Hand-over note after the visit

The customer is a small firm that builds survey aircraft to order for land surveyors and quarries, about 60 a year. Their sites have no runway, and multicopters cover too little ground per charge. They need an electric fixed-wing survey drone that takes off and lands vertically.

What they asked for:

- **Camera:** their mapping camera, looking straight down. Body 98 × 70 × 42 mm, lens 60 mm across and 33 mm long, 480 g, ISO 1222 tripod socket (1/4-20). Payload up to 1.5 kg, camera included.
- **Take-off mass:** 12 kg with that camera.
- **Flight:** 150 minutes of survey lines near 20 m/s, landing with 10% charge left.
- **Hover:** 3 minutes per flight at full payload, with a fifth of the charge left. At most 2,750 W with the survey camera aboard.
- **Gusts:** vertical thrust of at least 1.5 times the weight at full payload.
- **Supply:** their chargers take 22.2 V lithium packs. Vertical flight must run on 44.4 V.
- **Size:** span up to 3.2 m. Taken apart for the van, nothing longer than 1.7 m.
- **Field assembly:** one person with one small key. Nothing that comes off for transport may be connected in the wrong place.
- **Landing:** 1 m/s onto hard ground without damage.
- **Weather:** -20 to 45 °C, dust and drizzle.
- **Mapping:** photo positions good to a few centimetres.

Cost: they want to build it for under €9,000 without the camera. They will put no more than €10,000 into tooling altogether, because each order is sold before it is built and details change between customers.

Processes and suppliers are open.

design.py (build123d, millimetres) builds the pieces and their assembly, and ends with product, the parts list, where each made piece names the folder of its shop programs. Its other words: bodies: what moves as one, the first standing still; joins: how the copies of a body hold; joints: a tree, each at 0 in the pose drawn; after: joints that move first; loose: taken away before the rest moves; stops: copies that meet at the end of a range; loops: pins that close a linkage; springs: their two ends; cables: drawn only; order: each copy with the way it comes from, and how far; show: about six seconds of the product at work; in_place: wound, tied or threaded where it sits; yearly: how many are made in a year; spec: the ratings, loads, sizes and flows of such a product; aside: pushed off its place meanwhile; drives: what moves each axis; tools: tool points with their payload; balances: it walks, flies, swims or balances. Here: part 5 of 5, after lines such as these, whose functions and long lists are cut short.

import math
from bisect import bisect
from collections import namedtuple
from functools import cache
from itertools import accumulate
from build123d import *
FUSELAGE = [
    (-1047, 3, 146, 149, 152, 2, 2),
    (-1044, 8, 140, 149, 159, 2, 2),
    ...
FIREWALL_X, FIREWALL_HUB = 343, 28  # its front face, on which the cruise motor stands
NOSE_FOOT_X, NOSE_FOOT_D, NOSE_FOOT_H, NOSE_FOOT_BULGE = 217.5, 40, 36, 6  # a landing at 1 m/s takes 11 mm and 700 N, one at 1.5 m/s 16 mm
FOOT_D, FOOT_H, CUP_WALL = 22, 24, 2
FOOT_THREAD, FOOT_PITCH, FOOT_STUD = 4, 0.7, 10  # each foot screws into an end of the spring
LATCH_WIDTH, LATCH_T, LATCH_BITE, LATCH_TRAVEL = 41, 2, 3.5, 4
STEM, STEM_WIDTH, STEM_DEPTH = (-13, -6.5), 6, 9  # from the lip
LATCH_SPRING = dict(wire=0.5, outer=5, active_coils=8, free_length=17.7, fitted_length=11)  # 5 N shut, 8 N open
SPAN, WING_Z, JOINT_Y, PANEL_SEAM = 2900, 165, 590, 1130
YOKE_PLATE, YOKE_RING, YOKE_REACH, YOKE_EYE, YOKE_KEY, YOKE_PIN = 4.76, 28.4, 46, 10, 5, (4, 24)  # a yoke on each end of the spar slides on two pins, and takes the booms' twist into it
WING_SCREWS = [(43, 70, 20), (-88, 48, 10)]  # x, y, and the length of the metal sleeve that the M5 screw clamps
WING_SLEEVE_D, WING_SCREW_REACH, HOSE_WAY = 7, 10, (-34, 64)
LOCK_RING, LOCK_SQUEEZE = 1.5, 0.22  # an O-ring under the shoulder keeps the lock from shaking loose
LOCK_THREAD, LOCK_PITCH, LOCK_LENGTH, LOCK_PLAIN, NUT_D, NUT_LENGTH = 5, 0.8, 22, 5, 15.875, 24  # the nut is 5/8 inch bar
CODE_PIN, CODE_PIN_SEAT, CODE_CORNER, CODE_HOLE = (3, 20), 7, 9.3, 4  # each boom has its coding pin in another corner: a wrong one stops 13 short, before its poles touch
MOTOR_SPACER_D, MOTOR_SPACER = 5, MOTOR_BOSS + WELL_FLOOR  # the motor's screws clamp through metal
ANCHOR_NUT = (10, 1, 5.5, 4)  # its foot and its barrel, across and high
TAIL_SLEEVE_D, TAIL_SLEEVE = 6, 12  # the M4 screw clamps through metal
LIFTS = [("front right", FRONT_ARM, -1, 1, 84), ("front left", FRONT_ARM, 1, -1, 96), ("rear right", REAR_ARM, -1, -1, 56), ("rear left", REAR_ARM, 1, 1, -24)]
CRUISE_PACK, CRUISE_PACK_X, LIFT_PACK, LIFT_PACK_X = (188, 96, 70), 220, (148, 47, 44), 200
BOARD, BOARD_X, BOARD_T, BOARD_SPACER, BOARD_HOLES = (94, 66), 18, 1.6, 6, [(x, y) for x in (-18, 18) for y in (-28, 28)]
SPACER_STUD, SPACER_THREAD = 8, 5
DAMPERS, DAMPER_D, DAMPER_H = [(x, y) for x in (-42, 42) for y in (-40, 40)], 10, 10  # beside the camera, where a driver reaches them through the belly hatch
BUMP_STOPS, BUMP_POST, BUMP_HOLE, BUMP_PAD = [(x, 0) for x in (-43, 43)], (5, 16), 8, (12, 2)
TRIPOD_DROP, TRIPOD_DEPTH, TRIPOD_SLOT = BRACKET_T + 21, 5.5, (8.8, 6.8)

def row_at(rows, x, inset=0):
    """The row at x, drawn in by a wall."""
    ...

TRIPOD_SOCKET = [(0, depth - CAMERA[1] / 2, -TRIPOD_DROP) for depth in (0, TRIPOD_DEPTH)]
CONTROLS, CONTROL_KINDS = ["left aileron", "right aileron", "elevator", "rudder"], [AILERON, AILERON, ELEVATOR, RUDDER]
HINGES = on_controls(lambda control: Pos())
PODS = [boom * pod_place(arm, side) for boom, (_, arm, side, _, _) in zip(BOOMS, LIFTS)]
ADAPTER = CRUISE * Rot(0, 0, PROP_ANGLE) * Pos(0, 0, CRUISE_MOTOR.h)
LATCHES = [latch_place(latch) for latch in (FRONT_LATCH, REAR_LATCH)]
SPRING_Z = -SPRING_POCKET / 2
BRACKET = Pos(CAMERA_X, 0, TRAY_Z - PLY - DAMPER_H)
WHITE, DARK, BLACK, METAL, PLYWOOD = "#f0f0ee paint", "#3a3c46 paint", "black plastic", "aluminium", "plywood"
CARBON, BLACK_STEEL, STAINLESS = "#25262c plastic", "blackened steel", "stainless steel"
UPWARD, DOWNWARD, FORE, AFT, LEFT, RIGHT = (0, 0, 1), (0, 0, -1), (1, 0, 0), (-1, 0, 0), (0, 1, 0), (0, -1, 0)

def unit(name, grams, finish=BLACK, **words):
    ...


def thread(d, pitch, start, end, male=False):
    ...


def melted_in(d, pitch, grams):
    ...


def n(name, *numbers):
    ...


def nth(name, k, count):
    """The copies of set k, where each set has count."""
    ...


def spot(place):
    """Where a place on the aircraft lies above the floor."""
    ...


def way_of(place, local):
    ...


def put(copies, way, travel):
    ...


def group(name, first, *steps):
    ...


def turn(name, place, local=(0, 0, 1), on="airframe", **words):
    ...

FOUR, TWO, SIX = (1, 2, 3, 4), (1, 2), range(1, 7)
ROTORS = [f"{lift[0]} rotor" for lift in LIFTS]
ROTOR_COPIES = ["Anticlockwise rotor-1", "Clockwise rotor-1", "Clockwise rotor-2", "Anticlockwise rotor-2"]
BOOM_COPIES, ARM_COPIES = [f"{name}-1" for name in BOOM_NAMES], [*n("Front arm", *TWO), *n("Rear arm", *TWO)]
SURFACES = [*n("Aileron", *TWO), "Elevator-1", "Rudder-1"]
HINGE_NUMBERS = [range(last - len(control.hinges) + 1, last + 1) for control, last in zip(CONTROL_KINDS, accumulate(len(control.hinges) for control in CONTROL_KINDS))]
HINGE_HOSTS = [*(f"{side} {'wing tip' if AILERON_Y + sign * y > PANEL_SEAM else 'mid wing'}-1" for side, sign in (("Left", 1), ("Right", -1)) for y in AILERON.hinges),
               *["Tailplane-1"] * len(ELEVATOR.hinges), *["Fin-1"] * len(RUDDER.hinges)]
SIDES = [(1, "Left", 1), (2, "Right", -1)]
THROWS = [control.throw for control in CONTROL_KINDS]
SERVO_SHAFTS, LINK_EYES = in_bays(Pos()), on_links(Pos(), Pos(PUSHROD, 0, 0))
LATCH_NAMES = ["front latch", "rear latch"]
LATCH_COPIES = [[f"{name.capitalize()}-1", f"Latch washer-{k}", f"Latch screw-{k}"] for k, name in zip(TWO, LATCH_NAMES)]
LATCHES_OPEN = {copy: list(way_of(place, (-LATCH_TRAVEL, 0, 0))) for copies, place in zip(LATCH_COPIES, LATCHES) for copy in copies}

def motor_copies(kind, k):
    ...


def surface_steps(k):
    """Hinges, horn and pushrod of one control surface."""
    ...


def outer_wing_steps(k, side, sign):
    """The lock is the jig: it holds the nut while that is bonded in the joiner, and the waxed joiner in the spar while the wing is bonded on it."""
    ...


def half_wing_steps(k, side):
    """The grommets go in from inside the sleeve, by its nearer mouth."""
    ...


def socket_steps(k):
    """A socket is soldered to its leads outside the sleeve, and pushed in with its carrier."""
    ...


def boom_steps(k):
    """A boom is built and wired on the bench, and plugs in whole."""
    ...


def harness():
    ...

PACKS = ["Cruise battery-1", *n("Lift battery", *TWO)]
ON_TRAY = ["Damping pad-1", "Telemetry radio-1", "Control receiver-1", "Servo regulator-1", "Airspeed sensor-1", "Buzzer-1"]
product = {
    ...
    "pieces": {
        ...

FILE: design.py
        "Switch nut": unit("panel nut M12 x 0.75, 15 x 3.5", 2, "nickel", material="brass", threads=[thread(12, 0.75, (0, 0, 0), (0, 0, 3.5))]),
        "Camera": unit("mapping camera 61 megapixels with 35 mm lens, 8.4 V 5 W", 480, threads=[thread(6.35, 1.27, *TRIPOD_SOCKET)]),
        "Camera screw": unit("socket cap screw 1/4-20 x 5/16", 4, BLACK_STEEL, material="steel", threads=[thread(6.35, 1.27, (0, 0, 0), (0, 0, -7.9), True)]),
        "Damper": unit("vibration mount 10 x 10, M3 female at both ends", 2.5, "black rubber", threads=[thread(3, 0.5, (0, 0, 0), (0, 0, 4.7)), thread(3, 0.5, (0, 0, DAMPER_H), (0, 0, DAMPER_H - 4.7))]),
        "Bump post": unit("round standoff M3, {} x {}, tapped through".format(*BUMP_POST), 0.6, METAL, material="aluminium", threads=[thread(3, 0.5, (0, 0, 0), (0, 0, BUMP_POST[1]))]),
        "Bump washer": unit(f"penny washer M3, {BUMP_PAD[0]} x 1", 0.8, STAINLESS, material="stainless steel"),
        "Board spacer": unit("hexagonal standoff M3 x 6, male and female", 1.3, "nickel", material="brass",
                             threads=[thread(3, 0.5, (0, 0, 0), (0, 0, -SPACER_STUD), True), thread(3, 0.5, (0, 0, BOARD_SPACER), (0, 0, BOARD_SPACER - SPACER_THREAD))]),
        "Motor spacer": unit(f"spacer {MOTOR_SPACER_D} x 3.2 x {MOTOR_SPACER}", 0.2, METAL, material="aluminium"),
        "Front wing sleeve": unit(f"spacer {WING_SLEEVE_D} x 5.3 x {WING_SCREWS[0][2]}", 1.5, METAL, material="aluminium"),
        "Rear wing sleeve": unit(f"spacer {WING_SLEEVE_D} x 5.3 x {WING_SCREWS[1][2]}", 0.8, METAL, material="aluminium"),
        "Tail sleeve": unit(f"spacer {TAIL_SLEEVE_D} x 4.3 x {TAIL_SLEEVE}", 0.5, METAL, material="aluminium"),
        "Anchor nut": unit("bond-on anchor nut M3, self-locking, foot 10", 0.6, STAINLESS, material="stainless steel", threads=[thread(3, 0.5, (0, 0, 0), (0, 0, ANCHOR_NUT[3]))]),
        "Wing insert": melted_in(5, 0.8, 1.4),
        **{name: melted_in(4, 0.7, 1) for name in ("Tail insert", "Gear insert", "Firewall insert")},
        "Grommet": unit("push-in rubber grommet, hole 12, bore 8, for 3 mm panels", 0.6, "black rubber", material="rubber"),
        "Sleeve grommet": unit("push-in rubber grommet, hole 12, bore 8, for 1 mm panels", 0.4, "black rubber", material="rubber"),
        "Lock ring": {"bought": f"ORING {LOCK_THREAD}x{LOCK_RING}"},
        "Latch washer": unit("large washer M3, 9 x 0.8", 0.4, STAINLESS, material="stainless steel"),
        "Belly foot": unit(f"rubber buffer {FOOT_D} x {FOOT_H} on a steel plate, with a stud M{FOOT_THREAD} x {FOOT_STUD}", 14, "black rubber",
                           threads=[thread(FOOT_THREAD, FOOT_PITCH, (0, 0, 0), (0, 0, FOOT_STUD), True)]),
        "Nose foot": unit(f"cellular polyurethane buffer {NOSE_FOOT_D} x {NOSE_FOOT_H}, 700 N at 11 mm, 1500 N at 18 mm", 22, "#d9d4c0 foam", material="foam"),
        # The studs of the feet and the screws of wing, tailplane, undercarriage, firewall, motors, adapter, propellers, socket carriers, board, dampers, bump stops and camera are locked by a dry nylon patch (DIN 267-28) on their threads, which is not drawn
        # Those of the booms and cooling plates stand three pitches and more through their self-locking nuts
        **{name: {"bought": size, "finish": BLACK_STEEL} for name, size in {
            "Front wing screw": "ISO4762 M5x30", "Rear wing screw": "ISO4762 M5x20", "Tail screw": "ISO4762 M4x20", "Rotor screw": "ISO7380 M3x16", "Boom screw": "ISO7380 M3x8"}.items()},
        **{name: {"bought": size, "finish": STAINLESS} for name, size in {
            "Lift motor screw": "ISO4762 M3x12", "Cruise motor screw": "ISO4762 M4x10", "Firewall screw": "ISO4762 M4x10", "Adapter screw": "ISO10642 M3x35", "Propeller screw": "ISO7380 M4x25",
            "Gear screw": "ISO7380 M4x16", "Wing washer": "ISO7089 M5", "Tail washer": "ISO7089 M4", "Hatch screw": "ISO7380 M3x8", "Socket screw": "ISO7380 M3x8", "Cooling plate screw": "ISO7380 M3x8",
            "Tray screw": "ISO10642 M3x8", "Board screw": "ISO7380 M3x6", "Board nut": "ISO10511 M3", "Damper screw": "ISO7380 M3x6", "Latch screw": "TAPPING 2.9x9.5",
            "Servo screw": "TAPPING 2.2x6.5", "Cover screw": "TAPPING 2.2x6.5", "Tail cap screw": "TAPPING 2.2x6.5", "Seam dowel": "ISO2338 4x16", "Wing dowel": "ISO2338 6x36", "Clevis nut": "ISO4032 M2",
            "Yoke pin": "ISO2338 {}x{}".format(*YOKE_PIN), "Coding pin": "ISO2338 {}x{}".format(*CODE_PIN), "Carrier screw": "ISO7380 M3x6", "Bump screw": "ISO7380 M3x8", "Camera washer": "ISO7089 M6"}.items()},
        **{name: {"bought": "INSERT M3x6"} for name in ("Hatch insert", "Tray insert", "Socket insert", "Carrier insert")},
    },
    "bodies": {
        "airframe": ["Centre fuselage-1"],
        **{name: [*(f"Lift motor {part}-{k}" for part in ("bell", "magnets", "shaft")), rotor, f"Rotor clamp-{k}", *nth("Rotor screw", k, 2)] for k, name, rotor in zip(FOUR, ROTORS, ROTOR_COPIES)},
        "cruise propeller": ["Cruise motor bell-1", "Cruise motor magnets-1", "Cruise motor shaft-1", "Propeller adapter-1", *n("Adapter screw", *FOUR), "Parking magnet-1",
                             "Cruise propeller-1", "Propeller washer-1", *n("Propeller screw", *TWO)],
        **{name: [surface, f"Horn-{k}", *n("Hinge leaf", *HINGE_NUMBERS[k - 1])] for k, name, surface in zip(FOUR, CONTROLS, SURFACES)},
        **{f"{name} servo": [f"Servo arm-{k}"] for k, name in zip(FOUR, CONTROLS)},
        **{f"{name} link": [f"Pushrod-{k}", *nth("Clevis", k, 2), *nth("Clevis nut", k, 2), *nth("Clevis pin", k, 2), *nth("Clevis clip", k, 2)] for k, name in zip(FOUR, CONTROLS)},
        **dict(zip(LATCH_NAMES, LATCH_COPIES)),
        "deck hatch": ["Deck hatch-1"],
    },
    "joins": [
        *([a, b, "glue"] for a, b in [
            *((part, "Centre fuselage-1") for part in ("Nose-1", "Tail cone-1", "Front frame-1", "Mid frame-1", "Rear frame-1")),
            *((part, "Gear spring-1") for part in n("Gear pad", *TWO)),
            *((part, "Nose-1") for part in ("Parking sensor-1", "Nose foot-1")),
            ("Camera window-1", "Belly hatch-1"), ("Parking magnet-1", "Propeller adapter-1"),
            # The fin post is bonded in the cone and the fin's tang only, and the tail spar in the tailplane's middle block; beyond that they are waxed, and slide in the ribs
            ("Fin-1", "Tail cone-1"), ("Fin post-1", "Tail cone-1"), ("Fin post-1", "Fin-1"), ("Tail spar-1", "Tailplane-1"), ("Tail sleeve-1", "Tailplane-1"), ("Battery stop-1", "Battery tray-1"),
            ("Left centre wing-1", "Right centre wing-1"), ("Pitot-1", "Left centre wing-1"),
            *((part, f"{side} centre wing-1") for k, side, _ in SIDES for part in ("Seam dowel-1", f"Wing socket-{k}", f"Boom sleeve-{k}", f"Front wing sleeve-{k}", f"Rear wing sleeve-{k}", *nth("Yoke pin", k, 2))),
            # The main spar is bonded in the middle collar only, and each boom sleeve over its middle 60 mm; beyond that they are waxed, and slide in their bed of resin
            # The yokes are the jigs in which their pins are bonded, and slide on them
            *(("Main spar-1", part) for k, side, _ in SIDES for part in (f"{side} centre wing-1", f"Spar yoke-{k}")),
            *((part, arm) for k, boom, arm in zip(FOUR, BOOM_COPIES, ARM_COPIES) for part in (boom, f"Plug carrier-{k}", *nth("Anchor nut", k, 3))),
            *zip(n("Boom plug", *FOUR), n("Plug carrier", *FOUR)), *zip(n("Coding pin", *FOUR), n("Socket carrier", *FOUR)),
            # Outer spar and joiner are bonded in their root collars only
            *((f"{part}-{k}", f"{side} mid wing-1") for k, side, _ in SIDES for part in ("Outer spar", "Wing joiner", "Wing dowel", "Wing plug")),
            *((part, f"{side} wing tip-1") for k, side, _ in SIDES for part in (f"{side} mid wing-1", f"Seam dowel-{k + 1}")),
            *((f"Joiner nut-{k}", f"Wing joiner-{k}") for k in TWO),
            *((spacer, boom) for k, boom in zip(FOUR, BOOM_COPIES) for spacer in nth("Motor spacer", k, 4)),
            *((part, surface) for k, surface in zip(FOUR, SURFACES) for part in (f"Horn-{k}", *n("Hinge leaf", *HINGE_NUMBERS[k - 1]))),
            *((f"Hinge root-{k}", host) for k, host in enumerate(HINGE_HOSTS, 1)),
            *((frame, part) for frame in ("Front frame-1", "Mid frame-1") for part in ("Avionics tray-1", *n("Tray rib", *TWO))),
            *((f"Tray rib-{k}", "Avionics tray-1") for k in TWO), *zip(n("Bump pad", *TWO), n("Bump washer", *TWO)),
            # These sit on double-sided tape, the lift controllers' spreaders on thermal tape, and peel off to be changed
            *((f"Lift controller-{k}", f"Cooling plate-{k}") for k in FOUR),
            *((part, "Battery tray-1") for part in (*n("Battery pad", *TWO), "Cruise controller-1")), ("Autopilot-1", "Damping pad-1"), ("Satellite receiver-1", "Receiver hatch-1"),
            *zip(n("Pack buffer", 1, 2, 3), ("Front frame-1", "Front frame-1", "Cruise battery-1")),
            *((part, "Avionics tray-1") for part in ON_TRAY)]),
        *([a, b, "press"] for a, b in [
            # The knurled inserts are melted in
            *((part, "Centre fuselage-1") for part in (*n("Wing insert", *FOUR), *n("Hatch insert", *SIX), *n("Gear insert", *TWO))),
            *((part, "Nose-1") for part in (*n("Tray insert", *FOUR), *n("Firewall insert", *FOUR), *n("Socket insert", *SIX))), ("Tail insert-1", "Fin-1"),
            *zip(n("Carrier insert", *FOUR), n("Socket carrier", *FOUR)),
            # The plugs are held by their sprung contacts, and pull out by hand
            *zip(n("Battery plug", *TWO), n("Battery socket", *TWO)), ("Cruise plug-1", "Power module-1")]),
        *([f"Boom connector-{k}", "Power board-1", "solder"] for k in FOUR),
        *([f"Grommet-{k}", part, "snap"] for k, part in enumerate(("Avionics tray-1", "Avionics tray-1", "Rear frame-1"), 1)),
        *([copy, f"Boom sleeve-{k}", "snap"] for k in TWO for copy in nth("Sleeve grommet", k, 4)),
        # The straps close on their own hooks and loops
        *([strap, part, "tie"] for strap in n("Battery strap", *TWO) for part in ("Battery tray-1", *PACKS)),
        *(["Lifting strap-1", part, "tie"] for part in PACKS),
    ],

    "joints": [
        *(turn(name, pod) for name, pod in zip(ROTORS, PODS)),
        turn("cruise propeller", ADAPTER),
        *(turn(name, hinge, LEFT, range=[-throw, throw]) for name, hinge, throw in zip(CONTROLS, HINGES, THROWS)),
        *(turn(f"{name} servo", shaft, LEFT) for name, shaft in zip(CONTROLS, SERVO_SHAFTS)),
        *(turn(f"{name} link", eye, LEFT, on=f"{name} servo") for name, eye in zip(CONTROLS, LINK_EYES[1::2])),
        *({"name": name, "type": "slide", "on": "airframe", "moves": name, "at": spot(place), "axis": list(way_of(place, AFT)), "range": [0, LATCH_TRAVEL]} for name, place in zip(LATCH_NAMES, LATCHES)),
        {"name": "deck hatch", "type": "slide", "on": "airframe", "moves": "deck hatch", "at": spot(Pos(CRUISE_PACK_X, 0, row_at(FUSELAGE, CRUISE_PACK_X)[4])), "axis": list(UPWARD), "range": [0, 60],
         "loose": True, "after": {name: LATCH_TRAVEL for name in LATCH_NAMES}},
    ],
    "loops": [{"between": [f"{name} link", name], "at": spot(eye), "axis": list(way_of(eye, LEFT))} for name, eye in zip(CONTROLS, LINK_EYES[::2])],
    "stops": [{"joint": name, "at": at, "between": [f"{name.capitalize()}-1", "Nose-1"]} for name in LATCH_NAMES for at in (0, LATCH_TRAVEL)],
    "springs": [{"copy": f"Latch spring-{k}", "from": ["airframe", spot(place * Pos(STEM[0] - LATCH_SPRING["fitted_length"], 0, SPRING_Z))],
                 "to": [name, spot(place * Pos(STEM[0], 0, SPRING_Z))]} for k, name, place in zip(TWO, LATCH_NAMES, LATCHES)],
    "drives": [
        *({"joint": name, "by": [f"Lift motor stator-{k}", f"Lift motor bell-{k}"], "rated": 1.2, "peak": 1.6, "speed": 10500 * 6} for k, name in zip(FOUR, ROTORS)),
        {"joint": "cruise propeller", "by": ["Cruise motor stator-1", "Cruise motor bell-1"], "rated": 0.8, "peak": 1.5, "speed": 7500 * 6},
        *({"joint": name, "by": [f"Servo case-{k}", f"Servo arm-{k}"], "rated": 0.5, "peak": 0.9, "speed": 400} for k, name in zip(FOUR, CONTROLS)),
    ],
    "tools": [{"on": "Camera bracket-1", "at": spot(BRACKET * Pos(0, 0, -TRIPOD_DROP)), "payload_kg": 1.5}],  # the camera included
    # Rails
    #   22.2 V (25.2 charged), 12 A in cruise and 60 A at peak: cruise pack, XT90-S plug, power module, 12 AWG pair, 35 V 80 A controller held to 60 A, three phases to the cruise motor
    #   8.4 V, 10 A: servo regulator, from the power module; through the autopilot's output rail to the four servos (three cores each; the ailerons' by the wing root plugs) and the camera
    #   5 V, 1.7 A, twice: from the power module (3 A) and from the power board (2 A), each with its voltage signal, to the autopilot, and from there to satellite receiver, both radios, airspeed sensor and buzzer
    # Four cores each, two of them the supply: power module (voltage, current), satellite receiver with its compass (CAN high, CAN low) and telemetry radio (transmit, receive)
    # Each controller has a signal pair from the autopilot, senses its motor's back-EMF and brakes it electrically: the motors have no encoders or brakes
    # The nose propeller is longer than the belly is deep: before each landing its controller parks it level on the Hall switch, which has three cores to it
    # The airspeed sensor has a hose to the pitot, and one to the static port in the fuselage's flank, away from the wing's pressure
    # The arming switch inhibits all nine outputs, a radio command stops the motors, and the anti-spark plugs isolate the packs
    # Leads are drawn taut, without their small plugs and ties; each is cut 150 mm longer, so that the wing, the tailplane or a unit lifts far enough to unplug it
    # The wing's looms are tied to its lower skin, so that their slack lies in the fuselage and never pulls at the sleeves; the 8 AWG pair is tied together
    "cables": harness(),
    "order": [
        {"put": ["Centre fuselage-1"]},
        put(n("Wing insert", *FOUR), UPWARD, 15), put([*n("Hatch insert", *SIX), *n("Gear insert", *TWO)], DOWNWARD, 15),
        {"put": ["Mid frame-1"], "path": [[12, 0, 0], [0, 0, 2], [275, 0, 0]]},
        group("avionics", "Avionics tray-1", put(n("Tray rib", *TWO), DOWNWARD, 10), put(n("Grommet", *TWO), UPWARD, 10), put(n("Damper", *FOUR), DOWNWARD, 10), put(n("Damper screw", 5, 6, 7, 8), UPWARD, 12),
              put(n("Bump post", *TWO), DOWNWARD, 10), put(n("Bump screw", 3, 4), UPWARD, 12),
              put(n("Board spacer", *FOUR), UPWARD, 15), put(n("Board nut", *FOUR), DOWNWARD, 12), put(ON_TRAY, UPWARD, 100), put("Autopilot-1", UPWARD, 20),
              group("board", "Power board-1", put(n("Boom connector", *FOUR), UPWARD, 10)), put("@board", UPWARD, 10), put(n("Board screw", *FOUR), UPWARD, 25)),
        group("front frame", "Front frame-1", put(n("Pack buffer", *TWO), FORE, 10)),
        put("@avionics", FORE, 380), put("@front frame", FORE, 30),
        group("gear", "Gear spring-1", put(n("Gear pad", *TWO), UPWARD, 10), put(n("Belly foot", *TWO), DOWNWARD, 15)), put("@gear", DOWNWARD, 20), put(n("Gear screw", *TWO), DOWNWARD, 25),
        put("Arming switch-1", LEFT, 30), {"put": ["Switch nut-1"], "path": [[0, -20, 0], [0, 0, -20], [0, -60, 0], [0, 0, -90]]},
        group("nose", "Nose-1", put("Nose foot-1", DOWNWARD, 20),
              *(step for k, name, place in zip(TWO, LATCH_NAMES, LATCHES) for step in (
                  put(f"Latch spring-{k}", way_of(place, UPWARD), 12), put(f"{name.capitalize()}-1", way_of(place, UPWARD), 15), put(f"Latch washer-{k}", way_of(place, DOWNWARD), 10), put(f"Latch screw-{k}", way_of(place, DOWNWARD), 190))),
              put([*n("Tray insert", *FOUR), *n("Socket insert", *SIX)], UPWARD, 200), put([*n("Firewall insert", *FOUR), "Parking sensor-1"], AFT, 350),
              group("battery tray", "Battery tray-1", put(["Battery stop-1", "Cruise controller-1"], UPWARD, 15)), put("@battery tray", AFT, 300), put(n("Tray screw", *FOUR), UPWARD, 190), put(n("Battery pad", *TWO), UPWARD, 180)),
        put("@nose", FORE, 70), put("Rear frame-1", AFT, 15), put("Grommet-3", FORE, 10), put("Tail cone-1", AFT, 30),
        put("Fin-1", UPWARD, 30), put("Fin post-1", UPWARD, 300), put("Tail insert-1", UPWARD, 15), *surface_steps(4),
        group("tailplane", "Tailplane-1", put("Tail spar-1", LEFT, 570), put("Tail sleeve-1", UPWARD, 25), *surface_steps(3), put("Tail cap-1", LEFT, 15), put("Tail cap-2", RIGHT, 15), put(n("Tail cap screw", *TWO), DOWNWARD, 12)),
        put("@tailplane", UPWARD, 30), put("Tail washer-1", UPWARD, 15), put("Tail screw-1", UPWARD, 30),
        group("camera", "Camera bracket-1", put("Camera-1", DOWNWARD, 50), put("Camera washer-1", RIGHT, 10), put("Camera screw-1", RIGHT, 15)),
        put("@camera", DOWNWARD, 130), put(n("Damper screw", *FOUR), DOWNWARD, 120),
        *(step for k in TWO for step in (group(f"bump stop {k}", f"Bump washer-{k}", put(f"Bump pad-{k}", UPWARD, 5)), put(f"@bump stop {k}", DOWNWARD, 110))), put(n("Bump screw", *TWO), DOWNWARD, 120),
        group("belly hatch", "Belly hatch-1", put("Camera window-1", UPWARD, 10)), put("@belly hatch", DOWNWARD, 30), put(n("Hatch screw", *FOUR), DOWNWARD, 15),
        group("receiver hatch", "Receiver hatch-1", put("Satellite receiver-1", UPWARD, 10)), put("@receiver hatch", DOWNWARD, 35), put(n("Hatch screw", 5, 6), DOWNWARD, 15),
        *(half_wing_steps(k, side) for k, side, _ in SIDES),
        group("centre wing", "Main spar-1", put("@Left half", LEFT, 610), put("Seam dowel-1", RIGHT, 20), put("@Right half", RIGHT, 610),
              *(put(copies, (0, sign, 0), 30) for k, _, sign in SIDES for copies in (f"Spar yoke-{k}", nth("Yoke pin", k, 2), f"Wing socket-{k}")),
              *(step for k in FOUR for step in socket_steps(k)), put("Pitot-1", DOWNWARD, 25)),
        {"put": ["@centre wing"], "path": [[-20, 0, 0], [0, 0, 60]]}, put(n("Wing washer", *FOUR), UPWARD, 20), put([*n("Front wing screw", *TWO), *n("Rear wing screw", *TWO)], UPWARD, 50),
        *(step for k in FOUR for step in boom_steps(k)),
        *(step for side in SIDES for step in outer_wing_steps(*side)),
        # The cruise motor goes in after the shell is bonded and painted, through the deck hatch and the empty battery bay, and comes out that way to be changed
        group("cruise motor", "Firewall-1", put(motor_copies("Cruise", 1), FORE, 20), put(n("Cruise motor screw", *FOUR), AFT, 20)),
        *({"put": copies, "path": [[CRUISE_PACK_X - FIREWALL_X, 0, 0], [0, 0, 150]]} for copies in (["@cruise motor"], n("Firewall screw", *FOUR))),
        put(n("Battery socket", *TWO), UPWARD, 100), {"put": ["Power module-1"], "path": [[0, 0, 2], [0, 20, 0], [0, 0, 100]]}, put(n("Socket screw", *SIX), UPWARD, 80),
        group("packs", "Cruise battery-1", put("Pack buffer-3", UPWARD, 10), put(n("Lift battery", *TWO), UPWARD, 30), {"put": ["Lifting strap-1"], "in_place": "tied"}),
        {**put("@packs", UPWARD, 180), "aside": LATCHES_OPEN}, {"put": n("Battery strap", *TWO), "in_place": "tied"},
        put([*n("Battery plug", *TWO), "Cruise plug-1"], UPWARD, 80),
        {**put("Deck hatch-1", UPWARD, 40), "aside": LATCHES_OPEN},
        group("adapter", "Propeller adapter-1", put("Parking magnet-1", way_of(ADAPTER, LEFT), 8)), put("@adapter", FORE, 30),
        put(n("Adapter screw", *FOUR), FORE, 45), put("Cruise propeller-1", FORE, 40), put("Propeller washer-1", FORE, 25), put(n("Propeller screw", *TWO), FORE, 35),
        *(put(copies, way_of(pod, UPWARD), 25) for k, rotor, pod in zip(FOUR, ROTOR_COPIES, PODS) for copies in (rotor, f"Rotor clamp-{k}", nth("Rotor screw", k, 2))),
    ],
    "show": [
        {"move": {**{name: throw for name, throw in zip(CONTROLS, THROWS)}}, "seconds": 0.6},
        {"move": {**{name: -throw for name, throw in zip(CONTROLS, THROWS)}}, "seconds": 0.8},
        {"move": {**{name: 0 for name in CONTROLS}, **{name: 1080 * lift[3] for name, lift in zip(ROTORS, LIFTS)}}, "seconds": 1.6, "steady": True},
        {"move": {**{name: 2160 * lift[3] for name, lift in zip(ROTORS, LIFTS)}, "cruise propeller": -1080}, "seconds": 1.6, "steady": True},
        {"move": {"cruise propeller": -2160, "left aileron": 15, "right aileron": -15, "elevator": 10, "rudder": 15}, "seconds": 1.4, "steady": True},
    ],
    "spec": {
        "size": [None, SPAN, None],
        "grams": 12000,
        "volts": 44.4,
        "watts": 2750,
        "loads": [*({"on": f"Lift motor base-{k}", "newtons": 67, "way": list(UPWARD)} for k in FOUR), {"on": "Cruise motor base-1", "newtons": 50, "way": list(FORE)}],
    },
}
